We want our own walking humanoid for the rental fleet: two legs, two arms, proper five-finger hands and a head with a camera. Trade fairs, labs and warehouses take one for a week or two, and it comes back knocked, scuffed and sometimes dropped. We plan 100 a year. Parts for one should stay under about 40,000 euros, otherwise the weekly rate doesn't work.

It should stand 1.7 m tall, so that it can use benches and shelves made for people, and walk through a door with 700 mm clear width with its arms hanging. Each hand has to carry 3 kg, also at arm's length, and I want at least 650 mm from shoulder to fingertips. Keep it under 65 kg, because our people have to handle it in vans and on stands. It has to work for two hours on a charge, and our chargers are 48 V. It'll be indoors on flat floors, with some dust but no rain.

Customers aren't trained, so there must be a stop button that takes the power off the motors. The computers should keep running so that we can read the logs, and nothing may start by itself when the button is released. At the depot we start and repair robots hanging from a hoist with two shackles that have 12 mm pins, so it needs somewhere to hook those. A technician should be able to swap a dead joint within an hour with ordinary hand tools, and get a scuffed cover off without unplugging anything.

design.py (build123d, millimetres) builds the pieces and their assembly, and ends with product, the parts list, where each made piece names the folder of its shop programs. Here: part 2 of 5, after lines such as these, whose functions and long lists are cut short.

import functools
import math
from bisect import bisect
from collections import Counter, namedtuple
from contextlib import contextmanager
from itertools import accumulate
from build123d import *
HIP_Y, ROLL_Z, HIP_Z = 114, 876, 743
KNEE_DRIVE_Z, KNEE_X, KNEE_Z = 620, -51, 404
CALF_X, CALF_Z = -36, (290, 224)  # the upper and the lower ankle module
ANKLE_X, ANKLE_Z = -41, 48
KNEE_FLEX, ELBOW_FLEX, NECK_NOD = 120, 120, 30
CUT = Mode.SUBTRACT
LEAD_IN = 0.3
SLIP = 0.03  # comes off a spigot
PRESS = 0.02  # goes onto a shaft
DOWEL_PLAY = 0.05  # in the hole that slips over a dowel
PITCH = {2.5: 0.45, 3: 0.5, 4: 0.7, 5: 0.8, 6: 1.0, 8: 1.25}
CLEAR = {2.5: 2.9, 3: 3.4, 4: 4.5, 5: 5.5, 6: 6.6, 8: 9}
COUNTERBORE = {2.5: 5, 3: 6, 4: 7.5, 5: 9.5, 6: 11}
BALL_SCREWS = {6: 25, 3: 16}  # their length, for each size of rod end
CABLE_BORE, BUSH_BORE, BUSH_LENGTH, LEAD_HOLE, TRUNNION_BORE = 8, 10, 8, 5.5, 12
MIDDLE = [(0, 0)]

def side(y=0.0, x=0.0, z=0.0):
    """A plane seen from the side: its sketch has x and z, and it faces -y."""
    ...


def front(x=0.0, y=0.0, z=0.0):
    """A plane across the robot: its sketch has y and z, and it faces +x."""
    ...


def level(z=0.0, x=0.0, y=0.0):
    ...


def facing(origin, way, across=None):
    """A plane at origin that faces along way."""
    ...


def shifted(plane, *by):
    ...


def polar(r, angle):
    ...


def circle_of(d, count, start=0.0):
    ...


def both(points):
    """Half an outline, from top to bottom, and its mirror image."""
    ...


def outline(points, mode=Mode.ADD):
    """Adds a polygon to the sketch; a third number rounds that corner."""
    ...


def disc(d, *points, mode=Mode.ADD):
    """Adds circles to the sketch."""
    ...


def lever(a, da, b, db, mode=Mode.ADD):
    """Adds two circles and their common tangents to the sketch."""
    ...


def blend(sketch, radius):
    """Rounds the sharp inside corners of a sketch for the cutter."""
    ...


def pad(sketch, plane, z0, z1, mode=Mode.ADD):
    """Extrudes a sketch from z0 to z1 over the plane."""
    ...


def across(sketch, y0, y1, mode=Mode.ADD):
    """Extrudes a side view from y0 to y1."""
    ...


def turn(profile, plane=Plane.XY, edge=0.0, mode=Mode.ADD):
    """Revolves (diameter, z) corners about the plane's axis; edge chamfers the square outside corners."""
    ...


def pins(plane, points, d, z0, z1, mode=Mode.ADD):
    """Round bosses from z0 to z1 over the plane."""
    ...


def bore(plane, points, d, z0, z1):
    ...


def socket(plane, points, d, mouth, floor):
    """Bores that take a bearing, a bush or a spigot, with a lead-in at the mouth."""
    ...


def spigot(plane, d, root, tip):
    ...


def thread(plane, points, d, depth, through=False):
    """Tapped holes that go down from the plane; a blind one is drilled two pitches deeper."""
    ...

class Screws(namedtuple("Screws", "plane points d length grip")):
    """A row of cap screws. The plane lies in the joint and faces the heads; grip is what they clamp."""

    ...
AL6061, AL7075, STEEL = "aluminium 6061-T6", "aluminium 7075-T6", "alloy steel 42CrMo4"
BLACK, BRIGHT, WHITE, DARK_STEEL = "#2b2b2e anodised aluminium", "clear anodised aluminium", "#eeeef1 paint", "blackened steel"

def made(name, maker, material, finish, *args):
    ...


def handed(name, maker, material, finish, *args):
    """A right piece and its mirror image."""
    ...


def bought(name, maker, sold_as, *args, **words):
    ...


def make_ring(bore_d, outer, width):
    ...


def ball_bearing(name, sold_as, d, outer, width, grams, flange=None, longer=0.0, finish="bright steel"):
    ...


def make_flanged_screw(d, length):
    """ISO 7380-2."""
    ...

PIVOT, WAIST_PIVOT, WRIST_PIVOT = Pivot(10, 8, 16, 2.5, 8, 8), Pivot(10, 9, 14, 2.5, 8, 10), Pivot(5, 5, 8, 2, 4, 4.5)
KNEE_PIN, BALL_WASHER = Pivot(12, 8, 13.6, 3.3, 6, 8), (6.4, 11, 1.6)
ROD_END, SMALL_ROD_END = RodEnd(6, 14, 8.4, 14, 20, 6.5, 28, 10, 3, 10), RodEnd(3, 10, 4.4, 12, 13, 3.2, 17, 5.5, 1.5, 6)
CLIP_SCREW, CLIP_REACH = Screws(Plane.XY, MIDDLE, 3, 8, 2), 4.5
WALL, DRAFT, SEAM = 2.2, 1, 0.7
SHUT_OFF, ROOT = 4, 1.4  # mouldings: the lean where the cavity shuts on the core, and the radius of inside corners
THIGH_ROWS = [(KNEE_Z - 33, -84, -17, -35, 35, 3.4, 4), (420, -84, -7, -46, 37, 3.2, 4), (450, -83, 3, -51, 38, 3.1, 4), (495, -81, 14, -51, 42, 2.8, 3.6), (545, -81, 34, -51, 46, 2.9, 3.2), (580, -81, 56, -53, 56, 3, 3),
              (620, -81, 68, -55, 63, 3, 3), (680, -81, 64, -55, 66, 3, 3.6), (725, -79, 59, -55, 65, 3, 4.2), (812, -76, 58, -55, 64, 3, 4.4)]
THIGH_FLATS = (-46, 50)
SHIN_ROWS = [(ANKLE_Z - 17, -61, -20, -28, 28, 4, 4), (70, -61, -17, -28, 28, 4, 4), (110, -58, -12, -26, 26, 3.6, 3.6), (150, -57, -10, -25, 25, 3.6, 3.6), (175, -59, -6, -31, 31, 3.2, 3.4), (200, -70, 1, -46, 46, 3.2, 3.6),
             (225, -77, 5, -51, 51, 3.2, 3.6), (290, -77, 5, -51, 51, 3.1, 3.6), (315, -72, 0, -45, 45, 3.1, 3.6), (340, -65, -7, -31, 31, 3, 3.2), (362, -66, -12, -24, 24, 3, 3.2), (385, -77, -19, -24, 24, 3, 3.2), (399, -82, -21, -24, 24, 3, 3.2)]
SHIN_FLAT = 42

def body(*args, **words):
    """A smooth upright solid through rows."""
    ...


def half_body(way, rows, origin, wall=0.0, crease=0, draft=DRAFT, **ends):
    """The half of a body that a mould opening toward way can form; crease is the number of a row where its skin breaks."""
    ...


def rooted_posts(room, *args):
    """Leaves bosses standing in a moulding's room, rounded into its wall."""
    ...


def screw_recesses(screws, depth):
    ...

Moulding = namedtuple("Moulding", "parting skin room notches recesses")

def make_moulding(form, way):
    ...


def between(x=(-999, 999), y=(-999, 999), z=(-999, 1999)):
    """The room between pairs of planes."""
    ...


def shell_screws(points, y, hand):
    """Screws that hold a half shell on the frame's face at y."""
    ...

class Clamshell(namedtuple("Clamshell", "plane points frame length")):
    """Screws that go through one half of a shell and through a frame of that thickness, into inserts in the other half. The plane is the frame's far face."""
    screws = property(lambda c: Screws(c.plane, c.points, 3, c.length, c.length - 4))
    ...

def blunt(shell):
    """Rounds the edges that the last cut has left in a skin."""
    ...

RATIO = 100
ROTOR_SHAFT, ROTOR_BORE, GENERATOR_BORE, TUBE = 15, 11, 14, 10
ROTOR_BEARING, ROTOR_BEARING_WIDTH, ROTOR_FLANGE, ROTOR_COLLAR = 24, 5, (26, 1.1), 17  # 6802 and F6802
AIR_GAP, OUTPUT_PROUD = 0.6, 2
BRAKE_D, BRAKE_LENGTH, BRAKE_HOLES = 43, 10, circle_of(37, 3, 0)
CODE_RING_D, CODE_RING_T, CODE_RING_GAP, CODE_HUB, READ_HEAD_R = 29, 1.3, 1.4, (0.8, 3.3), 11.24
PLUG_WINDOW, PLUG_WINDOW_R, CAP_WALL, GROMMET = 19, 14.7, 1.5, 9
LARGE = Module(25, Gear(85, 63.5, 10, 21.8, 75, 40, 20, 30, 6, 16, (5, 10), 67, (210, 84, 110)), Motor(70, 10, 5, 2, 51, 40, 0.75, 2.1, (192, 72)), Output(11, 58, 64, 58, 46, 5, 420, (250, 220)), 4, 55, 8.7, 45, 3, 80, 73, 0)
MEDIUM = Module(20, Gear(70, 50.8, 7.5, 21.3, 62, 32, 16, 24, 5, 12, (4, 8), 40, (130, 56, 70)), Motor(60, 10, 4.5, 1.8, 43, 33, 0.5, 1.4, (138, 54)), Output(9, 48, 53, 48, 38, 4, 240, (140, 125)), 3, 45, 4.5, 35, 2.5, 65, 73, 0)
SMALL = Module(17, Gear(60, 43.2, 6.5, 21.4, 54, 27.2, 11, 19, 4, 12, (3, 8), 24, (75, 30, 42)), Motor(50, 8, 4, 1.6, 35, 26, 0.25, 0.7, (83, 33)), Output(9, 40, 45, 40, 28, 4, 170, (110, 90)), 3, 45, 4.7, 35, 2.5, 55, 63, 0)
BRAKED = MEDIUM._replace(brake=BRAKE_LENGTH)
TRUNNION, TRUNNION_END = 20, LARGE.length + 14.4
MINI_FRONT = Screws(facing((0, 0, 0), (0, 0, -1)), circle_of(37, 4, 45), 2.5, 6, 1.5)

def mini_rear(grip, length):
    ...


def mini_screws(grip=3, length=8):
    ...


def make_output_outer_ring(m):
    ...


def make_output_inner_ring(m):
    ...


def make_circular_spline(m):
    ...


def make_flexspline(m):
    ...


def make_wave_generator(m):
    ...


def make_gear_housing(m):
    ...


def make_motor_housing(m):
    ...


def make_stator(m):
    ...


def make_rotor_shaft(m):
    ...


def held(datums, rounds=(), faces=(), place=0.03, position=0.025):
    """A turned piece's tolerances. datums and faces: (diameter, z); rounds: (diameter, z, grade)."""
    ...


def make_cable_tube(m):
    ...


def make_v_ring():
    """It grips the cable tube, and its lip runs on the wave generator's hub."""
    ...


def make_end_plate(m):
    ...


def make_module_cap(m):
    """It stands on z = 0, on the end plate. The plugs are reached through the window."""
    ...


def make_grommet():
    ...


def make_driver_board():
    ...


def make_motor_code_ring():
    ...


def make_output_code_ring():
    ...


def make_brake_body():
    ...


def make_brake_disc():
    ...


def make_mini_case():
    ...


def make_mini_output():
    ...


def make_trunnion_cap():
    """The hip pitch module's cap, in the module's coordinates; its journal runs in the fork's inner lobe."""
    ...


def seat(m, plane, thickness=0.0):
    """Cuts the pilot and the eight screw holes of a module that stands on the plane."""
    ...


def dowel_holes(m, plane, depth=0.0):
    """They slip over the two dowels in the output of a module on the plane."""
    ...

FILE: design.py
def hub(m, plane, reach, screws, sink=40.0):
    """Adds the boss and spigot that meet the output of a module on the plane, with their holes."""
    pins(plane, MIDDLE, m.output.hub, -OUTPUT_PROUD, -reach)
    spigot(plane, m.gear.bore - SLIP, -OUTPUT_PROUD, 0)
    screws.on(plane).clear(sink)
    bore(plane, MIDDLE, CABLE_BORE + 0.5, 0, -OUTPUT_PROUD - screws.grip - sink)
    dowel_holes(m, plane)


for m in (LARGE, MEDIUM, SMALL):
    gear = f"strain wave reducer, cup component set {m.size}, {RATIO} to 1, {m.gear.rated} N m, hollow wave generator, bore {GENERATOR_BORE} H7"
    motor = f"frameless torque motor {m.motor.od} x {m.motor.stack}, bore {m.motor.bore}, {m.motor.rated} N m, {m.motor.peak} N m peak, 48 V, 5600 rpm winding, thermistor"
    rollers = f"bolted crossed roller bearing {m.gear.bore} x {m.od} x {m.output.width} with lip seal, tilting moment {m.output.moment} N m"
    bought(f"Output bearing outer ring {m.size}", make_output_outer_ring, rollers, m, material="bearing steel", finish=DARK_STEEL, grams=m.output.grams[0])
    bought(f"Output bearing inner ring {m.size}", make_output_inner_ring, rollers, m, material="bearing steel", finish="ground steel", grams=m.output.grams[1], threads=m.cup_screws.threads + m.hub_screws(11).threads)
    bought(f"Circular spline {m.size}", make_circular_spline, gear, m, material="cast iron", finish="grey steel", grams=m.gear.grams[0])
    bought(f"Flexspline {m.size}", make_flexspline, gear, m, material="alloy steel", finish="bright steel", grams=m.gear.grams[1])
    bought(f"Wave generator {m.size}", make_wave_generator, gear, m, material="bearing steel", finish="bright steel", grams=m.gear.grams[2])
    bought(f"Motor stator {m.size}", make_stator, motor, m, material="laminated silicon steel, potted copper", finish="copper", grams=m.motor.grams[0])
    bought(f"Motor rotor {m.size}", make_ring, motor, m.motor.bore, m.motor.gap_d - 2 * AIR_GAP, m.motor.stack + 4, material="steel ring with neodymium magnets", finish="nickel", grams=m.motor.grams[1])
    made(f"Gear housing {m.size}", make_gear_housing, AL6061, BLACK, m)
    made(f"Motor housing {m.size}", make_motor_housing, AL6061, BLACK, m)
    made(f"End plate {m.size}", make_end_plate, AL6061, BLACK, m)
for m in (LARGE, MEDIUM, SMALL, BRAKED):
    made(f"Rotor shaft {m.variant}", make_rotor_shaft, AL7075, "aluminium", m)
    made(f"Cable tube {m.variant}", make_cable_tube, AL7075, "aluminium", m)
    made(m.cap, make_module_cap, AL6061, BLACK, m)
MINI = "strain wave actuator 44 x 46, 100 to 1, 5 N m, 11 N m peak, 48 V, two absolute encoders, CAN driver"
bought("Small actuator case", make_mini_case, MINI, material="aluminium", finish=BLACK, grams=200, threads=MINI_FRONT.threads + mini_rear(4, 10).threads)
bought("Small actuator output", make_mini_output, MINI, material="steel", finish="ground steel", grams=40, threads=mini_screws(2).threads)
made("Trunnion cap", make_trunnion_cap, AL7075, BLACK)
made("Driver board", make_driver_board, "FR4", "green")
ball_bearing("Front rotor bearing", "flanged ball bearing F6802-2RS, 15 x 24 x 5", ROTOR_SHAFT, ROTOR_BEARING, ROTOR_BEARING_WIDTH, 8, flange=ROTOR_FLANGE)
ball_bearing("Rear rotor bearing", "BEARING 6802", ROTOR_SHAFT, ROTOR_BEARING, ROTOR_BEARING_WIDTH, 7)
bought("Wave spring", make_ring, "wave washer for a 24 mm bearing, 3 waves, 0.4 thick, free height 1", 21.8, 23.8, 0.5, material="spring steel", finish="steel", grams=0.3)  # drawn flat, at its fitted height
bought("Grommet", make_grommet, "rubber grommet for a 9 mm hole in 1.5 mm sheet", material="rubber", finish="black rubber", grams=0.2)
bought("Tube seal", make_v_ring, "V-ring seal VA-10, NBR", material="rubber NBR", finish="black rubber", grams=0.3)
CODE_RING = "absolute encoder ring {} with master and nonius tracks of 32 and 31 pole pairs, on a steel hub, bore {}"
bought("Motor encoder ring", make_motor_code_ring, CODE_RING.format(CODE_RING_D, ROTOR_SHAFT), material="bonded magnet on steel", finish="black plastic", grams=4.5)
bought("Output encoder ring", make_output_code_ring, CODE_RING.format(CODE_RING_D, TUBE), material="bonded magnet on steel", finish="black plastic", grams=5)
bought("Brake body", make_brake_body, "spring-applied brake 0.6 N m, 24 V, bore 15, 43 x 10", material="steel", finish="zinc steel", grams=70)
bought("Brake disc", make_brake_disc, "spring-applied brake 0.6 N m, 24 V, bore 15, 43 x 10", material="steel", finish="steel", grams=10)
bought("Board spacer", make_ring, "aluminium spacer 5 x 2.7 x 10", 2.7, 5, BRAKE_LENGTH, material="aluminium", finish="aluminium", grams=0.4)


# ---------------------------------------------------------------- cranks and rods
Crank = namedtuple("Crank", "arm inner outer ball rod_end washer")  # inner, outer, ball: how far its faces and the ball's centre lie in front of the drive's face
ANKLE_ROD_Y, CALF_FACE, WAIST_ROD_Y, CHEEK_Y, WRIST_ROD_Y, WRIST_FACE = 22, 36, 44, (30, 38), 24, 8
ANKLE_CRANK = Crank(70, 7, 15, ANKLE_ROD_Y - CALF_FACE, ROD_END, BALL_WASHER[2])
WAIST_CRANK = Crank(64, 9, 17, CHEEK_Y[1] - WAIST_ROD_Y, ROD_END, BALL_WASHER[2])
WRIST_CRANK = Crank(32, 5, 10, WRIST_ROD_Y - WRIST_FACE, SMALL_ROD_END, 0)


def ball_screw(r, plane, washer=0.0):
    """The screw that clamps a rod end's ball, and a washer of that thickness, on the plane."""
    return Screws(plane, MIDDLE, r.d, BALL_SCREWS[r.d], r.width + washer)


def crank_screws(m, c):
    return m.hub_screws(c.outer - 1, c.outer - 7)


def crank_pin(c):
    """The plane on which a crank's ball seats, or the hardened washer under it."""
    way = 1 if c.ball < c.inner else -1
    return facing((c.arm, 0, -c.ball - way * (c.rod_end.width / 2 + c.washer)), (0, 0, way))


def make_crank(m, c):
    with BuildPart() as crank:
        with BuildSketch(level(-c.outer)):
            lever((0, 0), m.output.hub, (c.arm, 0), 18)
        extrude(amount=c.outer - c.inner)
        hub(m, Plane.XY, c.inner, crank_screws(m, c))
        pins(Plane.XY, [(c.arm, 0)], 12, -c.inner, crank_pin(c).origin.Z)
        ball_screw(c.rod_end, crank_pin(c), c.washer).tap()
        if c == ANKLE_CRANK:
            with BuildSketch(level(-c.outer)):
                lever((28, 0), 16, (c.arm - 12, 0), 10)
            extrude(amount=2, mode=CUT)
            bore(level(-c.outer), MIDDLE, m.output.hub - 3, 0, 1)
    return crank.part


def rod_gap(r):
    """From a ball's centre to the end of the rod."""
    return r.length - 2.3 * r.d


def make_push_rod(r, span):
    length = span - 2 * rod_gap(r)
    with BuildPart() as rod:
        turn([(0, 0), (r.rod, 0), (r.rod, length), (0, length)], edge=0.05 * r.rod)
        if length < 7 * r.d:
            thread(level(length), MIDDLE, r.d, length, True)
        else:
            for end in (level(length), facing((0, 0, 0), (0, 0, -1))):
                thread(end, MIDDLE, r.d, round(2.7 * r.d))
    return rod.part


def make_ball_shaft(r, span, lug):
    """It is pressed through a lug of that half width, as far as its collar, and carries a ball at each end."""
    half, d = span / 2 - r.width / 2, 2 * r.d + PRESS * (1 + r.d / 6)
    lead, collar = 2 * r.d - 0.4, 2 * r.d + 2
    with BuildPart() as shaft:
        turn([(0, -half), (lead, -half), (lead, -lug - 1), (d, -lug), (d, lug), (collar, lug), (collar, half), (0, half)], edge=LEAD_IN)
        if half < 3 * r.d:
            thread(level(half), MIDDLE, r.d, 2 * half, True)
        else:
            for way in (1, -1):
                ball_screw(r, facing((0, 0, way * half), (0, 0, way))).tap()
    return shaft.part


def shaft_seat(r, at, lug):
    """The hole for a ball shaft through a lug of that half width; the shaft enters from either side."""
    for hand in (1, -1):
        socket(side(), [at], 2 * r.d, hand * lug, 0)


def make_cross(p, half, height):
    with BuildPart() as cross:
        with BuildSketch(level(-height / 2)):
            RectangleRounded(2 * half, 2 * half, 0.2 * half)
        extrude(amount=height)
        thread(front(half), MIDDLE, p.thread, 2 * half, True)
        thread(side(-half), MIDDLE, p.thread, 2 * half, True)
    return cross.part


# ---------------------------------------------------------------- pelvis; its origin lies between the hip roll axes
PELVIS_FRONT, PELVIS_REAR, PELVIS_TOP, PELVIS_WIDTH = (-80, -68), (64, 76), (46, 58), 50
ROLL_SEAT = facing((PELVIS_REAR[0] + LARGE.plate, HIP_Y, 0), (1, 0, 0), (0, 0, -1))
PELVIS_JOINT_Z = sum(PELVIS_TOP) / 2
PELVIS_SCREWS = [Screws(facing((x, 0, PELVIS_JOINT_Z), (way, 0, 0)), [(y, 0) for y in (-42, -9, 9, 42)], 5, 16, 6) for x, way in ((PELVIS_FRONT[1], -1), (PELVIS_REAR[0], 1))]
PELVIS_DOWELS, PELVIS_EDGE = [(-26, 0), (26, 0)], 1
ROLL_BEARING_SEAT, PITCH_BEARING_SEAT = 27.98, 36.98  # N7, for a 6001 and a 6904
WAIST_RING_D, WAIST_RING_Z = 94, (PELVIS_TOP[1] - 1, 82)
WAIST_RING_SCREWS = Screws(level(WAIST_RING_Z[0]), circle_of(84, 12, 15), 4, 35, WAIST_RING_Z[1] - WAIST_RING_Z[0])
WAIST_YAW_SEAT = facing((0, 0, WAIST_RING_Z[1] - MEDIUM.plate), (0, 0, -1), (-1, 0, 0))
HARNESS_SLIT = 8  # a cover comes off past its cables through this
ROLL_COVER_D, ROLL_COVER_LENGTH = 96, 82
ROLL_COVER_SCREWS = Screws(Plane.XY, [polar(55, 155), polar(55, 205)], 3, 10, 3)
YAW_COVER_D, YAW_COVER_DEPTH = 84, 30
YAW_COVER_SCREWS = Screws(facing((0, 0, 0), (0, 0, -1)), [(-49, 0), (49, 0)], 3, 10, 3)
JUNCTION = (44, 30, 14)
JUNCTION_PLACE = facing((PELVIS_REAR[1], 0, 22), (1, 0, 0))
JUNCTION_SCREWS = Screws(Plane.XY, [(-26, 0), (26, 0)], 3, 10, 3)


def make_pelvis_front_plate():
    x0, x1 = PELVIS_FRONT
    with BuildPart() as plate:
        with BuildSketch(front(x0)):
            outline(both([(PELVIS_WIDTH - 1, PELVIS_TOP[1], 2), (62, 27, 6), (HIP_Y + 27, 27, 24), (HIP_Y + 27, -26, 24), (57, -26, 4), (46, 0, 6)]))
        extrude(amount=x1 - x0)
        chamfer(plate.edges().group_by(Axis.X)[0], PELVIS_EDGE)
        with BuildSketch(front(x1)):
            outline(both([(45, 41, 6), (55, 20, 6), (92, 20, 6), (92, -19, 6), (62, -19, 6), (51, 7, 6)]))
        extrude(amount=-6, mode=CUT)
        socket(front(x0), [(-HIP_Y, 0), (HIP_Y, 0)], ROLL_BEARING_SEAT, 0, 8)
        bore(front(x0), [(-HIP_Y, 0), (HIP_Y, 0)], 25.5, 8, x1 - x0)
        PELVIS_SCREWS[0].clear(6)
        bore(PELVIS_SCREWS[0].plane, PELVIS_DOWELS, 4 + DOWEL_PLAY, 0, x1 - x0)
    return plate.part


def make_pelvis_rear_plate():
    x0, x1 = PELVIS_REAR
    hips = [(-HIP_Y, 0), (HIP_Y, 0)]
    with BuildPart() as plate:
        with BuildSketch(front(x0)) as shape_:
            outline(both([(88, PELVIS_TOP[1], 3), (88, 0), (HIP_Y, 0), (HIP_Y, -32), (52, -32, 6), (36, -8, 8)]))
            disc(ROLL_COVER_D + 1, *hips)
            blend(shape_, 6)
        extrude(amount=x1 - x0)
        bore(front(x1), hips, LARGE.od + 1, 0, ROLL_SEAT.origin.X - x1)
        for hand in (1, -1):
            seat(LARGE, shifted(ROLL_SEAT, 0, (hand - 1) * HIP_Y, 0))
            ROLL_COVER_SCREWS.on(facing((x1, hand * HIP_Y, 0), (1, 0, 0), (0, hand, 0))).tap()
        with BuildSketch(front(x0)):
            outline(both([(54, 41, 6), (54, 0, 6)]))
        extrude(amount=4, mode=CUT)
        PELVIS_SCREWS[1].clear(6)
        bore(PELVIS_SCREWS[1].plane, PELVIS_DOWELS, 4 + DOWEL_PLAY, 0, x1 - x0)
        JUNCTION_SCREWS.on(JUNCTION_PLACE).tap(x1 - x0)
    return plate.part


def make_pelvis_top_plate():
    z0, z1 = PELVIS_TOP
    with BuildPart() as plate:
        with BuildSketch(level(z0)):
            outline([(PELVIS_FRONT[1], -PELVIS_WIDTH + 1), (PELVIS_REAR[0], -PELVIS_WIDTH + 1), (PELVIS_REAR[0], PELVIS_WIDTH - 1), (PELVIS_FRONT[1], PELVIS_WIDTH - 1)])
            disc(MEDIUM.od + 2, mode=CUT)
        extrude(amount=z1 - z0)
        socket(Plane.XY, MIDDLE, WAIST_RING_D, z1, WAIST_RING_Z[0])
        WAIST_RING_SCREWS.tap(WAIST_RING_Z[0] - z0)
        for row in PELVIS_SCREWS:
            row.tap()
            bore(row.plane, PELVIS_DOWELS, 4, 0, -9)
        YAW_COVER_SCREWS.on(level(z0)).tap()
    return plate.part


def make_waist_ring():
    """In the yaw module's coordinates."""
    m, depth = MEDIUM, WAIST_YAW_SEAT.origin.Z - WAIST_RING_Z[0]
    with BuildPart() as ring:
        turn([(m.output.pilot, -m.plate), (WAIST_RING_D - SLIP, -m.plate), (WAIST_RING_D - SLIP, depth), (m.od + 1.5, depth), (m.od + 1.5, 0), (m.output.pilot, 0)], edge=LEAD_IN)
        seat(m, Plane.XY)
        bore(Plane.XY, WAIST_RING_SCREWS.points, CLEAR[4], -m.plate, depth)
    return ring.part


def make_roll_cover():
    d, length = ROLL_COVER_D, ROLL_COVER_LENGTH
    with BuildPart() as cover:
        pins(Plane.XY, MIDDLE, d, 0, length)
        fillet(cover.edges().sort_by(Axis.Z)[-1], 9)
        for x, y in ROLL_COVER_SCREWS.points:
            with BuildSketch():
                lever((x, y), 10, (0.8 * x, 0.8 * y), 12)
            extrude(amount=ROLL_COVER_SCREWS.grip)
        turn([(0, 0), (d - 2 * WALL, 0), (d - 2 * WALL, length - 9), (d - 18, length - WALL), (0, length - WALL)], mode=CUT)
        ROLL_COVER_SCREWS.clear()
        bore(Plane.XY, MIDDLE, 66, 0, length)  # harness
        add(between((-d, 0), (-HARNESS_SLIT / 2, HARNESS_SLIT / 2)), mode=CUT)
    return cover.part


def make_yaw_cover():
    with BuildPart() as cover:
        pins(Plane.XY, MIDDLE, YAW_COVER_D, 0, -YAW_COVER_DEPTH)
        with BuildSketch():
            lever(YAW_COVER_SCREWS.points[0], 12, YAW_COVER_SCREWS.points[1], 12)
        extrude(amount=-YAW_COVER_SCREWS.grip)
        bore(Plane.XY, MIDDLE, YAW_COVER_D - 2 * WALL, 0, -YAW_COVER_DEPTH)
        YAW_COVER_SCREWS.clear()
        add(between((-HARNESS_SLIT / 2, HARNESS_SLIT / 2), (0, YAW_COVER_D)), mode=CUT)
    return cover.part


def make_flanged_box(size, screws):
    """An electronic unit on a flange."""
    reach = [max(abs(p[k]) for p in screws.points) + 4 for k in (0, 1)]
    with BuildPart() as unit:
        with BuildSketch():
            RectangleRounded(max(2 * reach[0], size[0]), max(2 * reach[1], size[1]), 3)
        extrude(amount=screws.grip)
        with BuildSketch():
            RectangleRounded(*size[:2], 3)
        extrude(amount=size[2])
        screws.clear()
    return unit.part


made("Pelvis front plate", make_pelvis_front_plate, AL7075, "#3c3c40 anodised aluminium")
made("Pelvis rear plate", make_pelvis_rear_plate, AL7075, BLACK)
made("Pelvis top plate", make_pelvis_top_plate, AL7075, BLACK)
made("Waist ring", make_waist_ring, AL6061, BLACK)
made("Hip roll cover", make_roll_cover, "PA12", WHITE)
made("Waist yaw cover", make_yaw_cover, "PA12", WHITE)
bought("Inertial unit", make_flanged_box, "inertial measurement unit with CAN hub and terminals for two 48 V lines of 30 A", JUNCTION, JUNCTION_SCREWS, material="aluminium", finish=BLACK, grams=45)
ball_bearing("Hip roll bearing", "BEARING 6001", 12, 28, 8, 22)

# ---------------------------------------------------------------- hip; its origin is where the roll and yaw axes cross
CRADLE_D, CRADLE_TOP, CRADLE_FLAT, CRADLE_HOLES = 100, 29, 42, [(8, -5), (20, -5)]
YAW_SEAT = facing((0, 0, -25), (0, 0, 1), (0, 1, 0))
CRADLE_HUB = shifted(ROLL_SEAT, 0, -HIP_Y, 0)
CRADLE_SCREWS, HIP_COVER_SCREWS = LARGE.hub_screws(35, 27), Screws(level(CRADLE_TOP + 1), [(-46, 0), (46, 13), (46, -13)], 3, 6, 2)
PITCH_DROP, FORK_TOP, FORK_X, LOBE_D = ROLL_Z - HIP_Z, (-45, -32), (-42, 28), 62
INNER_LOBE, OUTER_CHEEK = (-57, -47), (51, 60)
FORK_SCREWS = MEDIUM.hub_screws(16, 10)
LEDGE_Y, LEDGE_Z = OUTER_CHEEK[1] + 1, FORK_TOP[0] + 4  # the cheek stands in a rebate under this ledge
CHEEK_SCREWS = Screws(level(LEDGE_Z, 0, sum(OUTER_CHEEK) / 2), [(x, 0) for x in range(-34, 23, 14)], 4, 12, 4.5)
HIP_FACE = 40.5
CHEEK_HUB, CHEEK_HUB_SCREWS = facing((0, HIP_FACE, -PITCH_DROP), (0, -1, 0), (0, 0, -1)), LARGE.hub_screws(18, 12)


def make_hip_cradle():
    floor, r = YAW_SEAT.origin.Z, CRADLE_D / 2
    with BuildPart() as cradle:
        with BuildSketch(level(floor - MEDIUM.plate)) as plan:
            disc(CRADLE_D - 1)
            outline([(-r, 30), (0, 30), (0, 37), (r, 37, 3.5), (r, -37, 3.5), (0, -37), (0, -30), (-r, -30)])
            blend(plan, 8.5)
        extrude(amount=CRADLE_TOP + 1 - floor + MEDIUM.plate)
        with BuildSketch(level(floor)) as room:
            disc(CRADLE_D - 10)
            Rectangle(2 * CRADLE_FLAT, CRADLE_D, mode=Mode.INTERSECT)
            RectangleRounded(2 * CRADLE_FLAT, 50, 6.5)
            with Locations((CRADLE_FLAT / 2, 0)):  # for the heads of the hub's screws
                RectangleRounded(CRADLE_FLAT, 68, 6.5)
        extrude(amount=60, mode=CUT)
        seat(MEDIUM, YAW_SEAT)
        hub(LARGE, CRADLE_HUB, CRADLE_HUB.origin.X - r, CRADLE_SCREWS, 0)
        pins(front(), MIDDLE, 56, -r, PELVIS_FRONT[1] + 2)
        pins(front(), MIDDLE, 16, -r, PELVIS_FRONT[0] + 8)
        spigot(front(), 12 - SLIP, -r, PELVIS_FRONT[0])
        bore(front(), MIDDLE, 7, -CRADLE_FLAT, PELVIS_FRONT[0])
        bore(facing((0, 0, 0), (1, 0, 0), (0, 0, -1)), CRADLE_SCREWS.points, 7, -CRADLE_FLAT, PELVIS_FRONT[1] + 2)  # for the key
        with BuildSketch(level(-5)):  # harness
            SlotCenterToCenter(2 * (CRADLE_HUB.origin.X - 12), 8.5)
            Rectangle(200, 20, align=(Align.MIN, Align.CENTER), mode=Mode.INTERSECT)
        extrude(amount=40, mode=CUT)
        with BuildSketch(mode=Mode.PRIVATE) as openings:
            lever((-12, -9), 6.5, (-12, -1), 6.5)
            disc(4.2, *CRADLE_HOLES)
        for hand in (1, -1):
            across(openings, hand * (MEDIUM.od / 2 + 1), hand * r, CUT)
            bore(side(), [CRADLE_HOLES[1]], 6.5, hand * 43.5, hand * r)  # a spot face, for the drill to start on
        HIP_COVER_SCREWS.tap()
    return cradle.part


def make_hip_cover():
    z0, z1, d = CRADLE_TOP + 1, YAW_SEAT.origin.Z + MEDIUM.length + 2, MEDIUM.od + 1
    with BuildPart() as cover:
        turn([(d, z0), (d + 4, z0), (d + 4, z1 - 1), (d + 2, z1), (d - 12, z1), (d - 12, z1 - 1.6), (d, z1 - 1.6)])
        with BuildSketch(level(z0)):
            for x, y in HIP_COVER_SCREWS.points:
                lever((x, y), 8, (0.75 * x, 0.75 * y), 14)
            disc(d, mode=CUT)
        extrude(amount=HIP_COVER_SCREWS.grip)
        HIP_COVER_SCREWS.clear()
        add(between((0, d), (-HARNESS_SLIT / 2, HARNESS_SLIT / 2)), mode=CUT)
    return cover.part


def lobe_outline(top):
    outline([(FORK_X[0], top), (FORK_X[1], top), (FORK_X[1], FORK_TOP[0] - 12), (LOBE_D / 2, FORK_TOP[0] - 50, 12), (LOBE_D / 2, -PITCH_DROP), (-LOBE_D / 2, -PITCH_DROP), (-LOBE_D / 2, FORK_TOP[0] - 30, 12), (FORK_X[0], FORK_TOP[0] - 8)])
    disc(LOBE_D, (0, -PITCH_DROP))


def lobe_pocket(y, depth):
    with BuildSketch(mode=Mode.PRIVATE) as pocket:
        outline(both([(21, FORK_TOP[0] - 15, 6), (21, -PITCH_DROP + 31, 6)]))
    across(pocket, y, y + depth, CUT)


def make_hip_fork():
    y0, y1 = INNER_LOBE
    with BuildPart() as fork:
        with BuildSketch(front(-60)):
            outline([(y0, FORK_TOP[1]), (LEDGE_Y, FORK_TOP[1]), (LEDGE_Y, LEDGE_Z), (OUTER_CHEEK[0], LEDGE_Z), (OUTER_CHEEK[0], FORK_TOP[0]), (y1, FORK_TOP[0], 8.5), (y1, -200), (y0, -200)])
        extrude(amount=120)
        with BuildSketch(mode=Mode.PRIVATE) as lobe:
            lobe_outline(FORK_TOP[1])
        across(lobe, y0, LEDGE_Y, Mode.INTERSECT)
        hub(MEDIUM, YAW_SEAT, YAW_SEAT.origin.Z - FORK_TOP[1], FORK_SCREWS, 10)
        lobe_pocket(y0, 6)
        with BuildSketch(front(-60)):  # room for the raised thigh
            outline([(-37, FORK_TOP[0] - 10), (-37, LEDGE_Z, 8.5), (60, LEDGE_Z), (60, FORK_TOP[0] - 10)])
        extrude(amount=35, mode=CUT)
        socket(side(y0, 0, -PITCH_DROP), MIDDLE, PITCH_BEARING_SEAT, 0, -9)
        bore(side(y0, 0, -PITCH_DROP), MIDDLE, 34.5, -9, y0 - y1)
        CHEEK_SCREWS.clear(6)
    return fork.part


def make_hip_cheek():
    y0, y1 = OUTER_CHEEK
    with BuildPart() as cheek:
        with BuildSketch(mode=Mode.PRIVATE) as lobe:
            lobe_outline(LEDGE_Z)
        across(lobe, y0, y1)
        hub(LARGE, CHEEK_HUB, y0 - HIP_FACE, CHEEK_HUB_SCREWS)
        lobe_pocket(y1, -3)
        bore(CHEEK_HUB, MIDDLE, 28, HIP_FACE - y1, -8)
        dowel_holes(LARGE, CHEEK_HUB, y1 - HIP_FACE)
        bore(CHEEK_HUB, [polar(LARGE.output.pcd / 2, angle) for angle in (120, 180, 240)], 4.2, HIP_FACE - y1, -OUTPUT_PROUD)
        bore(side(y1), [(-27, FORK_TOP[0] - 8), (15, FORK_TOP[0] - 8)], 3.4, 0, y1 - y0)
        with BuildSketch(mode=Mode.PRIVATE) as groove:
            lever((0, -PITCH_DROP), 4.5, (0, -PITCH_DROP - 26), 4.5)
        across(groove, y1, y1 - 3, CUT)
        CHEEK_SCREWS.tap()
    return cheek.part


def make_hole_plug(d, depth):
    with BuildPart() as plug:
        turn([(0, 0), (d + 3, 0), (d + 3, -0.8), (d + 0.04, -0.8), (d + 0.04, -0.8 - depth), (d - 2.4, -0.8 - depth), (d - 2.4, -0.8), (0, -0.8)])
    return plug.part


made("Hip cradle", make_hip_cradle, AL7075, BLACK)
made("Hip yaw cover", make_hip_cover, "PA12", WHITE)
handed("hip fork", make_hip_fork, AL7075, WHITE)
handed("hip cheek", make_hip_cheek, AL7075, WHITE)
ball_bearing("Hip pitch bearing", "ball bearing 6904-2RS, 20 x 37 x 9", TRUNNION, 37, 9, 37, finish="black rubber")
for d, depth in ((28, 4), (GROMMET, 2.2)):
    bought(f"Hole plug {d}", make_hole_plug, f"ribbed hole plug for {d} mm", d, depth, material="LDPE", finish="black plastic")

# ---------------------------------------------------------------- thigh; its origin is the hip pitch axis
KNEE, KNEE_DRIVE = (KNEE_X, KNEE_Z - HIP_Z), (0, KNEE_DRIVE_Z - HIP_Z)
THIGH_HALF, KNEE_GAP, KNEE_LOBE, CUP_WALL = 22.5, 16.5, 52, 3.5
HIP_SEAT, KNEE_SEAT = facing((0, HIP_FACE, 0), (0, -1, 0), (0, 0, 1)), facing((KNEE_DRIVE[0], -20, KNEE_DRIVE[1]), (0, 1, 0), (-1, 0, -1))
KNEE_LINK, KNEE_CRANK_R, KNEE_CRANK_Y, KNEE_PIN_ANGLE = math.dist(KNEE, KNEE_DRIVE), 23, -31, -73
KNEE_SHAFT, KNEE_KEY, KEYWAY = 25, (8, 7, 32), 3.3  # DIN 6885
KNEE_BEARING, KNEE_FLANGE, KNEE_SPOT_FACE, KNEE_GROOVE = 37, (40, 1.5), 0.5, THIGH_HALF + 1.1  # F6805
KNEE_RING_D, KNEE_RING_Y = 54, 35
KNEE_CRANK_D, KNEE_PIN_D, KNEE_PIN_LENGTH, KNEE_PIN_ROOT, KNEE_PIN_SCREW = 61, KNEE_PIN.d - 0.04, KNEE_PIN.length + 0.1, 1, (KNEE_PIN.thread, KNEE_PIN.reach)
KNEE_PINS = circle_of(2 * KNEE_CRANK_R, 2)
KNEE_CLIP = facing((-21.5, THIGH_HALF, -247), (0, 1, 0))
KNEE_RING_SCREWS = Screws(facing((KNEE[0], THIGH_HALF, KNEE[1]), (0, 1, 0)), circle_of(45.5, 8, 22.5), 2.5, 14, 9)
THIGH_FIXINGS = [(-38, -62), (38, -62), (-29.5, -248)]


def at_knee(points):
    return [(KNEE[0] + x, KNEE[1] + z, *r) for x, z, *r in points]


def make_thigh_frame():
    cup, room = LARGE.od + 1 + 2 * CUP_WALL, LARGE.od + 1
    with BuildPart() as frame:
        with BuildSketch(mode=Mode.PRIVATE) as spine:
            outline([(-44, 0), (44, 0), (44, KNEE_DRIVE[1] - 10), *at_knee([(46, 105, 30), (30, 75, 30), (0, 44, 8), (0, 0), (-KNEE_LOBE / 2, 0), (-KNEE_LOBE / 2, 25, 30), (-15, 105)]), (-44, KNEE_DRIVE[1])])
            disc(cup, (0, 0), KNEE_DRIVE)
            disc(KNEE_LOBE, KNEE)
            blend(spine, 5.5)
        across(spine, -THIGH_HALF, THIGH_HALF)
        pins(HIP_SEAT, MIDDLE, cup, -LARGE.plate, HIP_FACE)
        pins(KNEE_SEAT, MIDDLE, cup, -LARGE.plate, 0)
        with BuildSketch(mode=Mode.PRIVATE) as pockets:
            outline([(-46, -176, 6), (15, -176, 6), (-11, -241, 6), (-57, -241, 6)])
            outline(at_knee([(-11, 86, 6), (28, 86, 6), (-17, 42, 6)]))
        across(pockets, 2, THIGH_HALF, CUT)
        across(pockets, -2, -THIGH_HALF, CUT)
        with BuildSketch(mode=Mode.PRIVATE) as window:
            lever((-24, -61.5), 16, (24, -61.5), 16)
        across(window, -THIGH_HALF, THIGH_HALF, CUT)
        for plane in (HIP_SEAT, KNEE_SEAT):
            bore(plane, MIDDLE, room, 0, 80)
            seat(LARGE, plane)
        with BuildSketch(front(KNEE[0] - 40, 0, KNEE[1])):
            outline(both([(KNEE_GAP, 35, 9), (KNEE_GAP, -40)]))
        extrude(amount=80, mode=CUT)
        for hand in (1, -1):
            bore(side(), [KNEE], KNEE_FLANGE[0] + 0.6, hand * THIGH_HALF, hand * (THIGH_HALF - KNEE_SPOT_FACE))
            socket(side(), [KNEE], KNEE_BEARING, hand * (THIGH_HALF - KNEE_SPOT_FACE), 0)
        KNEE_RING_SCREWS.tap(THIGH_HALF - KNEE_GAP)
        CLIP_SCREW.on(KNEE_CLIP).tap()
        for hand in (1, -1):
            shell_screws(THIGH_FIXINGS, THIGH_HALF, hand).tap()
    return frame.part


def knee_pins(z):
    """Adds the two pins of a knee crank to its face at z; they are one piece with it, rounded into it at the root, and a screw in each keeps the link on."""
    (d, length), r, root = KNEE_PIN_SCREW, KNEE_PIN_D / 2, KNEE_PIN_ROOT
    with BuildSketch(mode=Mode.PRIVATE) as half:
        outline([(0, 0), (r + root, 0), (r + root, -root), (r, -root), (r, LEAD_IN - KNEE_PIN_LENGTH), (r - LEAD_IN, -KNEE_PIN_LENGTH), (0, -KNEE_PIN_LENGTH)])
        disc(2 * root, (r + root, -root), mode=CUT)
    for x, y in KNEE_PINS:
        revolve(side(y, x, z) * half.sketch_local, Axis((x, y, z), (0, 0, 1)))
    Screws(facing((0, 0, z - KNEE_PIN_LENGTH), (0, 0, -1)), KNEE_PINS, d, length, 0).tap()


def make_knee_drive_crank():
    face = KNEE_CRANK_Y - KNEE_SEAT.origin.Y
    with BuildPart() as crank:
        turn([(CABLE_BORE + 0.5, 0), (LARGE.gear.bore - SLIP, 0), (LARGE.gear.bore - SLIP, -OUTPUT_PROUD), (LARGE.output.hub, -OUTPUT_PROUD), (LARGE.output.hub, -OUTPUT_PROUD - 1), (KNEE_CRANK_D, -OUTPUT_PROUD - 1), (KNEE_CRANK_D, face),
              (CABLE_BORE + 0.5, face)], edge=LEAD_IN)
        LARGE.hub_screws().clear(6)
        dowel_holes(LARGE, Plane.XY)
        knee_pins(face)
    return crank.part


def make_knee_shaft():
    """Along z, from the middle of the knee outward. Its flange is the lower crank."""
    d, seat_z, groove = KNEE_SHAFT - 0.01, -THIGH_HALF - 1, KNEE_GROOVE
    with BuildPart() as shaft:
        turn([(12, KNEE_CRANK_Y), (KNEE_CRANK_D, KNEE_CRANK_Y), (KNEE_CRANK_D, seat_z - 0.5), (28, seat_z - 0.5), (28, seat_z), (d, seat_z), (d, groove), (23.9, groove), (23.9, groove + 1.3), (d, groove + 1.3),
              (d, groove + 2.8), (d - 1, groove + 3.3), (12, groove + 3.3)])
        with BuildSketch(front(KNEE_SHAFT / 2 - 4)):
            SlotOverall(KNEE_KEY[2], KNEE_KEY[0], rotation=90)
        extrude(amount=5, mode=CUT)
        knee_pins(KNEE_CRANK_Y)
        bore(level(KNEE_CRANK_Y), circle_of(36, 6, 30), 3.4, 0, 3)
    return shaft.part


def make_key():
    with BuildPart() as key:
        with BuildSketch(front(KNEE_SHAFT / 2 - 4)):
            SlotOverall(KNEE_KEY[2], KNEE_KEY[0], rotation=90)
        extrude(amount=KNEE_KEY[1])
    return key.part


def make_circlip():
    with BuildPart() as clip:
        with BuildSketch():
            disc(30, (0.6, 0))
            disc(23.9, mode=CUT)
            outline([(0, 0), (-20, 2), (-20, -2)], CUT)
        extrude(amount=1.2)
    return clip.part


def make_knee_link():
    ends = [(0, 0), (KNEE_LINK, 0)]
    with BuildPart() as link:
        with BuildSketch() as plan:
            lever(ends[0], 11, ends[1], 11)
            disc(KNEE_PIN.d + 9, *ends)
            blend(plan, 10)
        extrude(amount=KNEE_PIN.length - 1)
        socket(Plane.XY, ends, KNEE_PIN.d + 2, 0, KNEE_PIN.length - 1)
    return link.part


def make_knee_ring():
    top = KNEE_RING_Y - THIGH_HALF
    with BuildPart() as ring:
        turn([(41, 0), (KNEE_RING_D, 0), (KNEE_RING_D, top), (20, top), (20, top - 2), (36, top - 2), (36, 1.2), (41, 1.2)], edge=0.4)
        KNEE_RING_SCREWS._replace(plane=Plane.XY).clear(4)
    return ring.part


def knee_tolerances():
    """The two links close one loop twice: the pins, the links' eyes and the frame's bores are placed closer than the play of the bushes."""
    face, r = KNEE_CRANK_Y - KNEE_SEAT.origin.Y, KNEE_PIN_D / 2
    pins_at = lambda z: [{"at": [x, y + r, z - 4], "size": "h7", "position": 0.03, "ra": 0.4} for x, y in KNEE_PINS]
    crank = held([(LARGE.output.hub - 3, -OUTPUT_PROUD), (LARGE.gear.bore - SLIP, -1)], [(LARGE.gear.bore - SLIP, -1, "h6")])
    shaft = held([(27, -THIGH_HALF - 1), (KNEE_SHAFT - 0.01, -20)], [(KNEE_SHAFT - 0.01, -20, "js6")])
    crank["features"] += pins_at(face)
    shaft["features"] += pins_at(KNEE_CRANK_Y)
    sizes = {"Knee drive crank": crank, "Knee shaft": shaft,
             "Knee link": {"general": "ISO 2768-mK", "datums": [[KNEE_LINK / 2, 0, 0], [0, 0, 4]], "features": [{"at": [x, 0, 4], "size": "H7", "position": 0.03} for x in (0, KNEE_LINK)]}}
    for side_, hand in (("Right", 1), ("Left", -1)):
        pilot, seat_y = [KNEE_DRIVE[0], hand * (KNEE_SEAT.origin.Y - 3), KNEE_DRIVE[1]], THIGH_HALF - KNEE_SPOT_FACE
        sizes[f"{side_} thigh frame"] = {"general": "ISO 2768-mK", "datums": [[KNEE_DRIVE[0] + LARGE.od / 2 - 1, hand * KNEE_SEAT.origin.Y, KNEE_DRIVE[1]], pilot], "features": [
            {"at": pilot, "size": "H7", "position": 0.03}, *({"at": [KNEE[0], way * (seat_y - 3), KNEE[1]], "size": "H7", "position": 0.03} for way in (1, -1)),
            *({"at": [KNEE[0] + KNEE_FLANGE[0] / 2 - 0.5, way * seat_y, KNEE[1]], "place": 0.04} for way in (1, -1))]}
    return sizes


def thigh_skin(way, wall=0.0):
    with BuildPart() as skin:
        add(half_body(way, THIGH_ROWS, (0, HIP_Z), wall, start=(33, "y"), end=(69, "y")))
        add(between(y=(THIGH_FLATS[0] + wall, THIGH_FLATS[1] - wall)), mode=Mode.INTERSECT)
        fillet(skin.faces().filter_by(Plane.XZ).sort_by(Axis((0, 0, 0), way))[-1].edges(), ROOT + WALL - wall)
    return skin.part

@functools.cache
def thigh_form(hand):
    """The outer (1) or the inner (-1) half of the thigh's shell."""
    way, screws = Vector(0, hand, 0), shell_screws(THIGH_FIXINGS, THIGH_HALF, hand)
    with BuildSketch(mode=Mode.PRIVATE) as windows:
        if hand > 0:
            disc(LARGE.output.hub + 5, (0, 0))
            disc(LARGE.od + 2.5, KNEE_DRIVE)
            disc(KNEE_RING_D + 1.5, KNEE)
            with Locations((0, KNEE_DRIVE[1] + 62), (0, KNEE_DRIVE[1] - 58)):
                RectangleRounded(20, 12, 2.5)
            with Locations((KNEE[0], KNEE[1] + 58)):
                RectangleRounded(26.5, 9.5, 2.5)
        else:
            disc(71, (0, 0))
    with BuildSketch(mode=Mode.PRIVATE) as mouth:
        outline(at_knee([(-50, -2), (-50, -50), (90, -50), (90, 63.5), (29, 63.5), (-1.5, 30.5), (-1.5, -2)]))
    outward = lambda sketch, y: [face if hand < 0 else -face for face in (side(hand * y) * sketch.sketch_local).faces()]
    with BuildPart() as room:
        add(thigh_skin(way, WALL))
        rooted_posts(room, screws.plane, screws.points, 10, 40)
        extrude(outward(windows, THIGH_HALF + 0.5), 40, taper=DRAFT)
        if hand < 0:
            with BuildSketch(side(1)):  # this half goes on over the knee shaft's flange
                disc(KNEE_CRANK_D + 1.4, KNEE)
            extrude(amount=14, taper=DRAFT)
    with BuildPart() as notches:
        extrude(outward(mouth, -3), 28.5, taper=SHUT_OFF)
        add(Pos(KNEE[0], 0, KNEE[1]) * Rot(0, -KNEE_FLEX, 0) * half_body(way, SHIN_ROWS[3:-1], (KNEE_X, KNEE_Z), -3, draft=SHUT_OFF, past=0))  # room for the calf
    with BuildPart() as recesses:
        add(screw_recesses(screws, 40))
        if hand < 0:
            with BuildSketch(side(-THIGH_HALF - 0.5)):  # the knee links come out here
                outline(at_knee([(-40, -40), (70, -40), (70, 22), (22, 44, 20), (-40, 46.5)]))
            extrude(amount=30, taper=-SHUT_OFF)
            with BuildSketch(side(-12)):  # and the knee shaft's flange passes here
                outline(at_knee([(-40, -10), (-20, -10), (-20, 13), (-40, 13)]))
            extrude(amount=15, taper=-SHUT_OFF)
    return Moulding(facing(way * 0.05, way), thigh_skin(way), room.part, notches.part, recesses.part)


def make_half(whole, hand, at=0.0):
    """The outer (1) or the inner (-1) half of a shell."""
    with BuildPart() as half:
        add(whole())
        add(between(y=(at + 0.05, 300) if hand > 0 else (-300, at - 0.05)), mode=Mode.INTERSECT)
    return half.part


def shell_halves(name, whole, finish=WHITE):
    handed(f"{name} outer shell", make_half, "PA12", finish, whole, 1)
    handed(f"{name} inner shell", make_half, "PA12", finish, whole, -1)


handed("thigh frame", make_thigh_frame, AL7075, BRIGHT)
made("Knee drive crank", make_knee_drive_crank, STEEL, DARK_STEEL)
made("Knee shaft", make_knee_shaft, STEEL, DARK_STEEL)
made("Knee link", make_knee_link, STEEL, DARK_STEEL)
made("Knee ring", make_knee_ring, AL6061, WHITE)
handed("thigh outer shell", make_moulding, "PC-ABS", WHITE, thigh_form, 1)
handed("thigh inner shell", make_moulding, "PC-ABS", WHITE, thigh_form, -1)
ball_bearing("Knee bearing", "flanged ball bearing F6805-2Z, 25 x 37 x 7", KNEE_SHAFT, KNEE_BEARING, 7, 24, flange=KNEE_FLANGE)
bought("Knee pin screw, nylon patch", make_flanged_screw, "flanged button head screw ISO 7380-2 M{} x {}, 10.9".format(*KNEE_PIN_SCREW), *KNEE_PIN_SCREW, material="alloy steel", finish="bright steel",
       threads=[{"male": True, "d": KNEE_PIN_SCREW[0], "pitch": PITCH[KNEE_PIN_SCREW[0]], "from": [0, 0, 0], "to": [0, 0, -KNEE_PIN_SCREW[1]]}])
bought("Knee key", make_key, "parallel key DIN 6885 A {} x {} x {}".format(*KNEE_KEY), material="steel C45", finish="steel")
bought("Knee circlip", make_circlip, "external circlip DIN 471 25 x 1.2", material="spring steel", finish=DARK_STEEL, flexible=True)

# ---------------------------------------------------------------- shin; its origin is the knee axis
CALVES = [(CALF_X - KNEE_X, z - KNEE_Z) for z in CALF_Z]
ANKLE = (ANKLE_X - KNEE_X, ANKLE_Z - KNEE_Z)
CALF_SEATS = [facing((x, hand * CALF_FACE, z), (0, -hand, 0), across_) for (x, z), hand, across_ in zip(CALVES, (-1, 1), ((0, 0, -1), (-0.5, 0, -math.sqrt(0.75))))]
SHIN_HALF, CALF_CUP, ANKLE_CROSS, ANKLE_LOBE = 15.5, SMALL.od + 1 + 2 * CUP_WALL, 13, 28
CALF_FLARE = (32, 15)  # the spine runs out into the sides of the upper cup, whose wall carries the knee's moment
ANKLE_CRANK_SWING = (-50, 46)
SHIN_FIXINGS, SHIN_PADS = [(9, -58)], [(17, -236), (15, -290)]
SHIN_SEAM = Clamshell(side(0.05), [(-3, -230), (38, -230), (-2, -300), (32, -300)], 0.1, 10)
KNEE_EYE, KNEE_SLIT = 50, 1.5  # the eye is slit and screwed tight on the knee shaft; the key only takes what its grip leaves over
KNEE_CLAMP = Screws(facing((KNEE_SLIT / 2, 0, 18), (-1, 0, 0)), [(-8, 0), (8, 0)], 5, 20, 8.5)
ANKLE_COVER = [(ANKLE[0] + x, ANKLE[1] + z) for x, z in circle_of(22, 3, 90)]


def make_shin_frame():
    gap, wide = ANKLE_CROSS + 1, ANKLE_CROSS + PIVOT.length
    with BuildPart() as frame:
        with BuildSketch(mode=Mode.PRIVATE) as spine:
            outline([(-9, 0), (21, 0), (24, -55, 30), (CALVES[0][0] + CALF_FLARE[0], CALVES[0][1] + CALF_FLARE[1]), (34, -100), (33, -240), (ANKLE[0] + ANKLE_LOBE / 2, ANKLE[1] + 20), (ANKLE[0] + ANKLE_LOBE / 2, ANKLE[1]),
                     (ANKLE[0] - ANKLE_LOBE / 2, ANKLE[1]), (ANKLE[0] - ANKLE_LOBE / 2, ANKLE[1] + 10), (ANKLE[0] - 7, ANKLE[1] + 50), (2, -240), (-6, -100), (CALVES[0][0] - CALF_FLARE[0], CALVES[0][1] + CALF_FLARE[1]), (-7, -68, 30), (-7, -45)])
            disc(KNEE_EYE, (0, 0))
            lever(CALVES[0], CALF_CUP, CALVES[1], CALF_CUP)
            disc(ANKLE_LOBE, ANKLE)
            blend(spine, 5.5)
        across(spine, -SHIN_HALF, SHIN_HALF)
        with BuildSketch(mode=Mode.PRIVATE) as fork:
            add(spine.sketch_local)
            outline([(-40, ANKLE[1] + 50), (60, ANKLE[1] + 50), (60, -400), (-40, -400)], Mode.INTERSECT)
        across(fork, -wide, wide)
        pins(side(), MIDDLE, 29, 0.05 - KNEE_GAP, KNEE_GAP - 0.05)
        for plane in CALF_SEATS:
            pins(plane, MIDDLE, CALF_CUP, -SMALL.plate, CALF_FACE)
        with BuildSketch(mode=Mode.PRIVATE) as pockets:
            lever((8, -37), 18, (8.5, -43), 19)
            lever((17, -256), 21, (16, -266), 20)
        across(pockets, 2, SHIN_HALF, CUT)
        across(pockets, -2, -SHIN_HALF, CUT)
        for plane in CALF_SEATS:
            bore(plane, MIDDLE, SMALL.od + 1, 0, 80)
            seat(SMALL, plane)
        with BuildSketch(front(ANKLE[0] - 30, 0, ANKLE[1])):
            outline(both([(gap, 38, 5.5), (gap, -20)]))
        extrude(amount=60, mode=CUT)
        bore(side(), [(CALVES[0][0] + 25, (CALVES[0][1] + CALVES[1][1]) / 2)], 10, -SHIN_HALF, SHIN_HALF)  # harness
        for hand in (1, -1):
            socket(side(), [ANKLE], PIVOT.d + 2, hand * wide, 0)
            socket(side(), MIDDLE, KNEE_SHAFT, hand * (KNEE_GAP - 0.05), 0)
        with BuildSketch(mode=Mode.PRIVATE) as keyway:
            Rectangle(KNEE_SHAFT / 2 + KEYWAY, KNEE_KEY[0], rotation=KNEE_PIN_ANGLE, align=(Align.MIN, Align.CENTER))
        across(keyway, -KNEE_GAP, KNEE_GAP, CUT)
        add(between((-KNEE_SLIT / 2, KNEE_SLIT / 2), z=(0, KNEE_EYE)), mode=CUT)
        KNEE_CLAMP.clear()
        with BuildSketch(front(KNEE_SLIT / 2 - KNEE_CLAMP.grip, 0, KNEE_CLAMP.plane.origin.Z)):  # the heads lie in notches
            for y, _ in KNEE_CLAMP.points:
                lever((y, 0), COUNTERBORE[KNEE_CLAMP.d], (y, 10), COUNTERBORE[KNEE_CLAMP.d])
        extrude(amount=-KNEE_EYE / 2, mode=CUT)
        KNEE_CLAMP.tap(KNEE_EYE / 2)
        for hand in (1, -1):
            shell_screws(SHIN_FIXINGS, SHIN_HALF, hand).tap()
    return frame.part


@functools.cache
def shin_shell():
    rows = [shell_screws(SHIN_FIXINGS, SHIN_HALF, hand) for hand in (1, -1)]
    skin = lambda wall: body(SHIN_ROWS, (KNEE_X, KNEE_Z), wall, start=(17, "y"))
    with BuildPart() as room:
        add(skin(WALL))
        add(between(y=(WALL - SHIN_FLAT, SHIN_FLAT - WALL)), mode=Mode.INTERSECT)
        for row in rows:
            bore(row.plane, row.points, 9, 0, 60)
        for hand in (1, -1):  # the halves are screwed to each other, and these pads grip the frame
            bore(side(), SHIN_PADS, 7, hand * SHIN_HALF, hand * 60)
        bore(SHIN_SEAM.plane, SHIN_SEAM.points, 8, -60, 60)
    with BuildPart() as shell:
        add(skin(0))
        for plane in CALF_SEATS:
            bore(plane, MIDDLE, CALF_CUP + 1, CALF_FACE - SHIN_HALF, -20)
            blunt(shell)
        SHIN_SEAM.holes()
        blunt(shell)
        add(between(y=(-SHIN_FLAT, SHIN_FLAT)), mode=Mode.INTERSECT)
        with BuildSketch(mode=Mode.PRIVATE) as cover:
            outline([(ANKLE[0] + x, ANKLE[1] + z, 4) for x, z in circle_of(38, 3, 90)])
        across(cover, -28.7, 28.7)
        add(room.part, mode=CUT)
        for hand in (1, -1):
            bore(side(), ANKLE_COVER, 2.5, hand * 27.7, hand * 29)
        for row in rows:
            row.clear(60)
        for plane in CALF_SEATS:
            turn([(0, CALF_FACE), (SMALL.od + 1.5, CALF_FACE), (SMALL.od + 1.5, SMALL.length + 0.4), (0, SMALL.length + 0.4)], plane, 0.7, CUT)
            with BuildSketch(mode=Mode.PRIVATE) as window:
                disc(48)
                outline([(0, PLUG_WINDOW / 2), (-30.5, PLUG_WINDOW / 2), (-42, 5, 2), (-42, -5, 2), (-30.5, -PLUG_WINDOW / 2), (0, -PLUG_WINDOW / 2)])
            pad(window, plane, CALF_FACE + 20, 100, CUT)
        raised = Vector(CALVES[1]) + Vector(polar(ANKLE_CRANK.arm, -ANKLE_CRANK_SWING[0]))
        bore(side(), [(raised.X, raised.Y)], ROD_END.eye + 4, -7, -33)  # the lower rod's eye comes here with the toes down
        with BuildSketch(mode=Mode.PRIVATE) as knee:
            outline([(-40, 20), (50, 20), (50, -27), (0, -27), (0, -8), (-40, -8)])
            disc(KNEE_CRANK_D + 1.5)
        across(knee, -50, 50, CUT)
        with BuildSketch(front(-40)):  # the lip under the knee ends on a land
            outline(both([(26, 0), (26, -30), (17, -28.5, 6), (10.5, -18, 16)]))
        extrude(amount=40, mode=CUT)
        with BuildSketch(front(ANKLE[0] - 40, 0, ANKLE[1])):
            outline(both([(13.5, 42, 4), (15, 18), (22, 2), (22, -25)]))
        extrude(amount=80, mode=CUT)
    return shell.part


handed("shin frame", make_shin_frame, AL7075, WHITE)
shell_halves("shin", shin_shell)
made("Ankle crank", make_crank, AL7075, BLACK, SMALL, ANKLE_CRANK)
made("Long ankle rod", make_push_rod, AL7075, BLACK, ROD_END, CALF_Z[0] - ANKLE_Z)
made("Short ankle rod", make_push_rod, AL7075, BLACK, ROD_END, CALF_Z[1] - ANKLE_Z)
made("Ankle cross", make_cross, STEEL, DARK_STEEL, PIVOT, ANKLE_CROSS, 20)

# ---------------------------------------------------------------- foot; its origin is the ankle's centre
HEEL_X, SOLE, FOOT_PLATE_TOP, FOOT_TOP, POST = CALF_X + ANKLE_CRANK.arm - ANKLE_X, 4, -33, -29, 13
SOLE_TOP = SOLE - ANKLE_Z
FOOT_PLAN = [(-124, 23, 6), (-94, 38, 30), (-54, 44, 60), (84, 41, 22), (112, 22, 12)]
ARCH, TOE_X, TOE_T = (-52, 57), (-110, -60), 5  # the plate is thin under the toes
FOOT_SCREWS = Screws(facing((0, 0, FOOT_PLATE_TOP), (0, 0, -1)), [(x, 0) for x in (-21, 24, 52, 86)], 5, 14, 5.5)


def foot_outline(inset=0.0):
    half = [(x - math.copysign(inset, x), y - inset, r) for x, y, r in FOOT_PLAN]
    outline([*half, *((x, -y, r) for x, y, r in reversed(half))])


def make_ankle_bracket():
    gap, wide = ANKLE_CROSS + 1, ANKLE_CROSS + PIVOT.length
    with BuildPart() as bracket:
        with BuildSketch(mode=Mode.PRIVATE) as profile:
            outline([(-31, FOOT_PLATE_TOP), (-28, 15, 5), (-gap, 15), (-gap, -24, 5.5), (gap, -24, 5.5), (gap, 10), (HEEL_X + 11, 10, 8), (HEEL_X + 13, -8), (102, FOOT_PLATE_TOP + 4), (102, FOOT_PLATE_TOP)])
        across(profile, -POST, POST)
        bore(front(), MIDDLE, PIVOT.d + 2, -wide, wide)
        bore(front(), MIDDLE, PIVOT.head + 1, -wide, -40)
        bore(front(), MIDDLE, PIVOT.head + 1, wide, 110)
        shaft_seat(ROD_END, (HEEL_X, 0), POST)
        FOOT_SCREWS.tap()
    return bracket.part


def foot_plate_outline(gap=0.0):
    outline([(TOE_X[0] - gap, 20 + gap, 8), (ARCH[0] + 10 - gap, 36 + gap, 8), (ARCH[0] + 18 - gap, 42.5 + gap, 2), (ARCH[1] - 6 + gap, 41 + gap, 2), (ARCH[1] + gap, 33 + gap, 6), (102 + gap, 21 + gap, 8),
             (102 + gap, -21 - gap, 8), (ARCH[1] + gap, -33 - gap, 6), (ARCH[1] - 6 + gap, -41 - gap, 2), (ARCH[0] + 18 - gap, -42.5 - gap, 2), (ARCH[0] + 10 - gap, -36 - gap, 8), (TOE_X[0] - gap, -20 - gap, 8)])


def make_foot_plate():
    with BuildPart() as plate:
        with BuildSketch(level(SOLE_TOP)):
            foot_plate_outline()
        extrude(amount=FOOT_PLATE_TOP - SOLE_TOP)
        add(between(TOE_X, z=(SOLE_TOP + TOE_T, 0)), mode=CUT)
        with BuildSketch(level(FOOT_PLATE_TOP)):
            with Locations((8, 26), (8, -26)):
                RectangleRounded(78, 18, 6)
        extrude(amount=-8, mode=CUT)
        FOOT_SCREWS.clear(6)
    return plate.part


def make_foot_cover():
    with BuildPart() as cover:
        for z, inset in ((SOLE_TOP, 0), (SOLE_TOP + 5, 0), (FOOT_TOP + 3, 5)):
            with BuildSketch(level(z)):
                foot_outline(inset)
        loft(ruled=True)
        with BuildSketch(mode=Mode.PRIVATE) as profile:
            outline([(-130, SOLE_TOP - 1), (-130, SOLE_TOP + 3), (-68, FOOT_TOP + 2, 30), (-30, FOOT_TOP), (95, FOOT_TOP, 10), (116, SOLE_TOP + 3), (116, SOLE_TOP - 1)])
        across(profile, -50, 50, Mode.INTERSECT)
        with BuildSketch(mode=Mode.PRIVATE) as room:
            foot_plate_outline(0.3)
        pad(room, Plane.XY, SOLE_TOP - 1, SOLE_TOP + TOE_T + 0.2, CUT)
        with BuildSketch(mode=Mode.PRIVATE) as deep:
            add(room.sketch_local)
            outline([(TOE_X[1] - 0.3, -60), (120, -60), (120, 60), (TOE_X[1] - 0.3, 60)], Mode.INTERSECT)
        pad(deep, Plane.XY, SOLE_TOP, FOOT_PLATE_TOP, CUT)
        with BuildSketch(mode=Mode.PRIVATE) as arch:
            outline([(ARCH[0], SOLE_TOP - 1), (ARCH[0] + 19, FOOT_PLATE_TOP, 6), (ARCH[1] - 7, FOOT_PLATE_TOP, 4), (ARCH[1], SOLE_TOP - 1)])
        across(arch, -50, 50, CUT)
        add(between((-31.4, 102.3), (-POST - 0.3, POST + 0.3), (SOLE_TOP, 0)), mode=CUT)
    return cover.part


def make_sole():
    with BuildPart() as sole:
        with BuildSketch():
            foot_outline()
            disc(10, *FOOT_SCREWS.points, mode=CUT)  # the foot comes off with its sole on
        extrude(amount=SOLE)
    return sole.part


made("Ankle bracket", make_ankle_bracket, AL7075, WHITE)
made("Heel shaft", make_ball_shaft, STEEL, DARK_STEEL, ROD_END, 2 * ANKLE_ROD_Y, POST)
made("Foot plate", make_foot_plate, AL7075, BLACK)
made("Foot cover", make_foot_cover, "PA12", WHITE)
made("Sole", make_sole, "rubber NR", "black rubber")
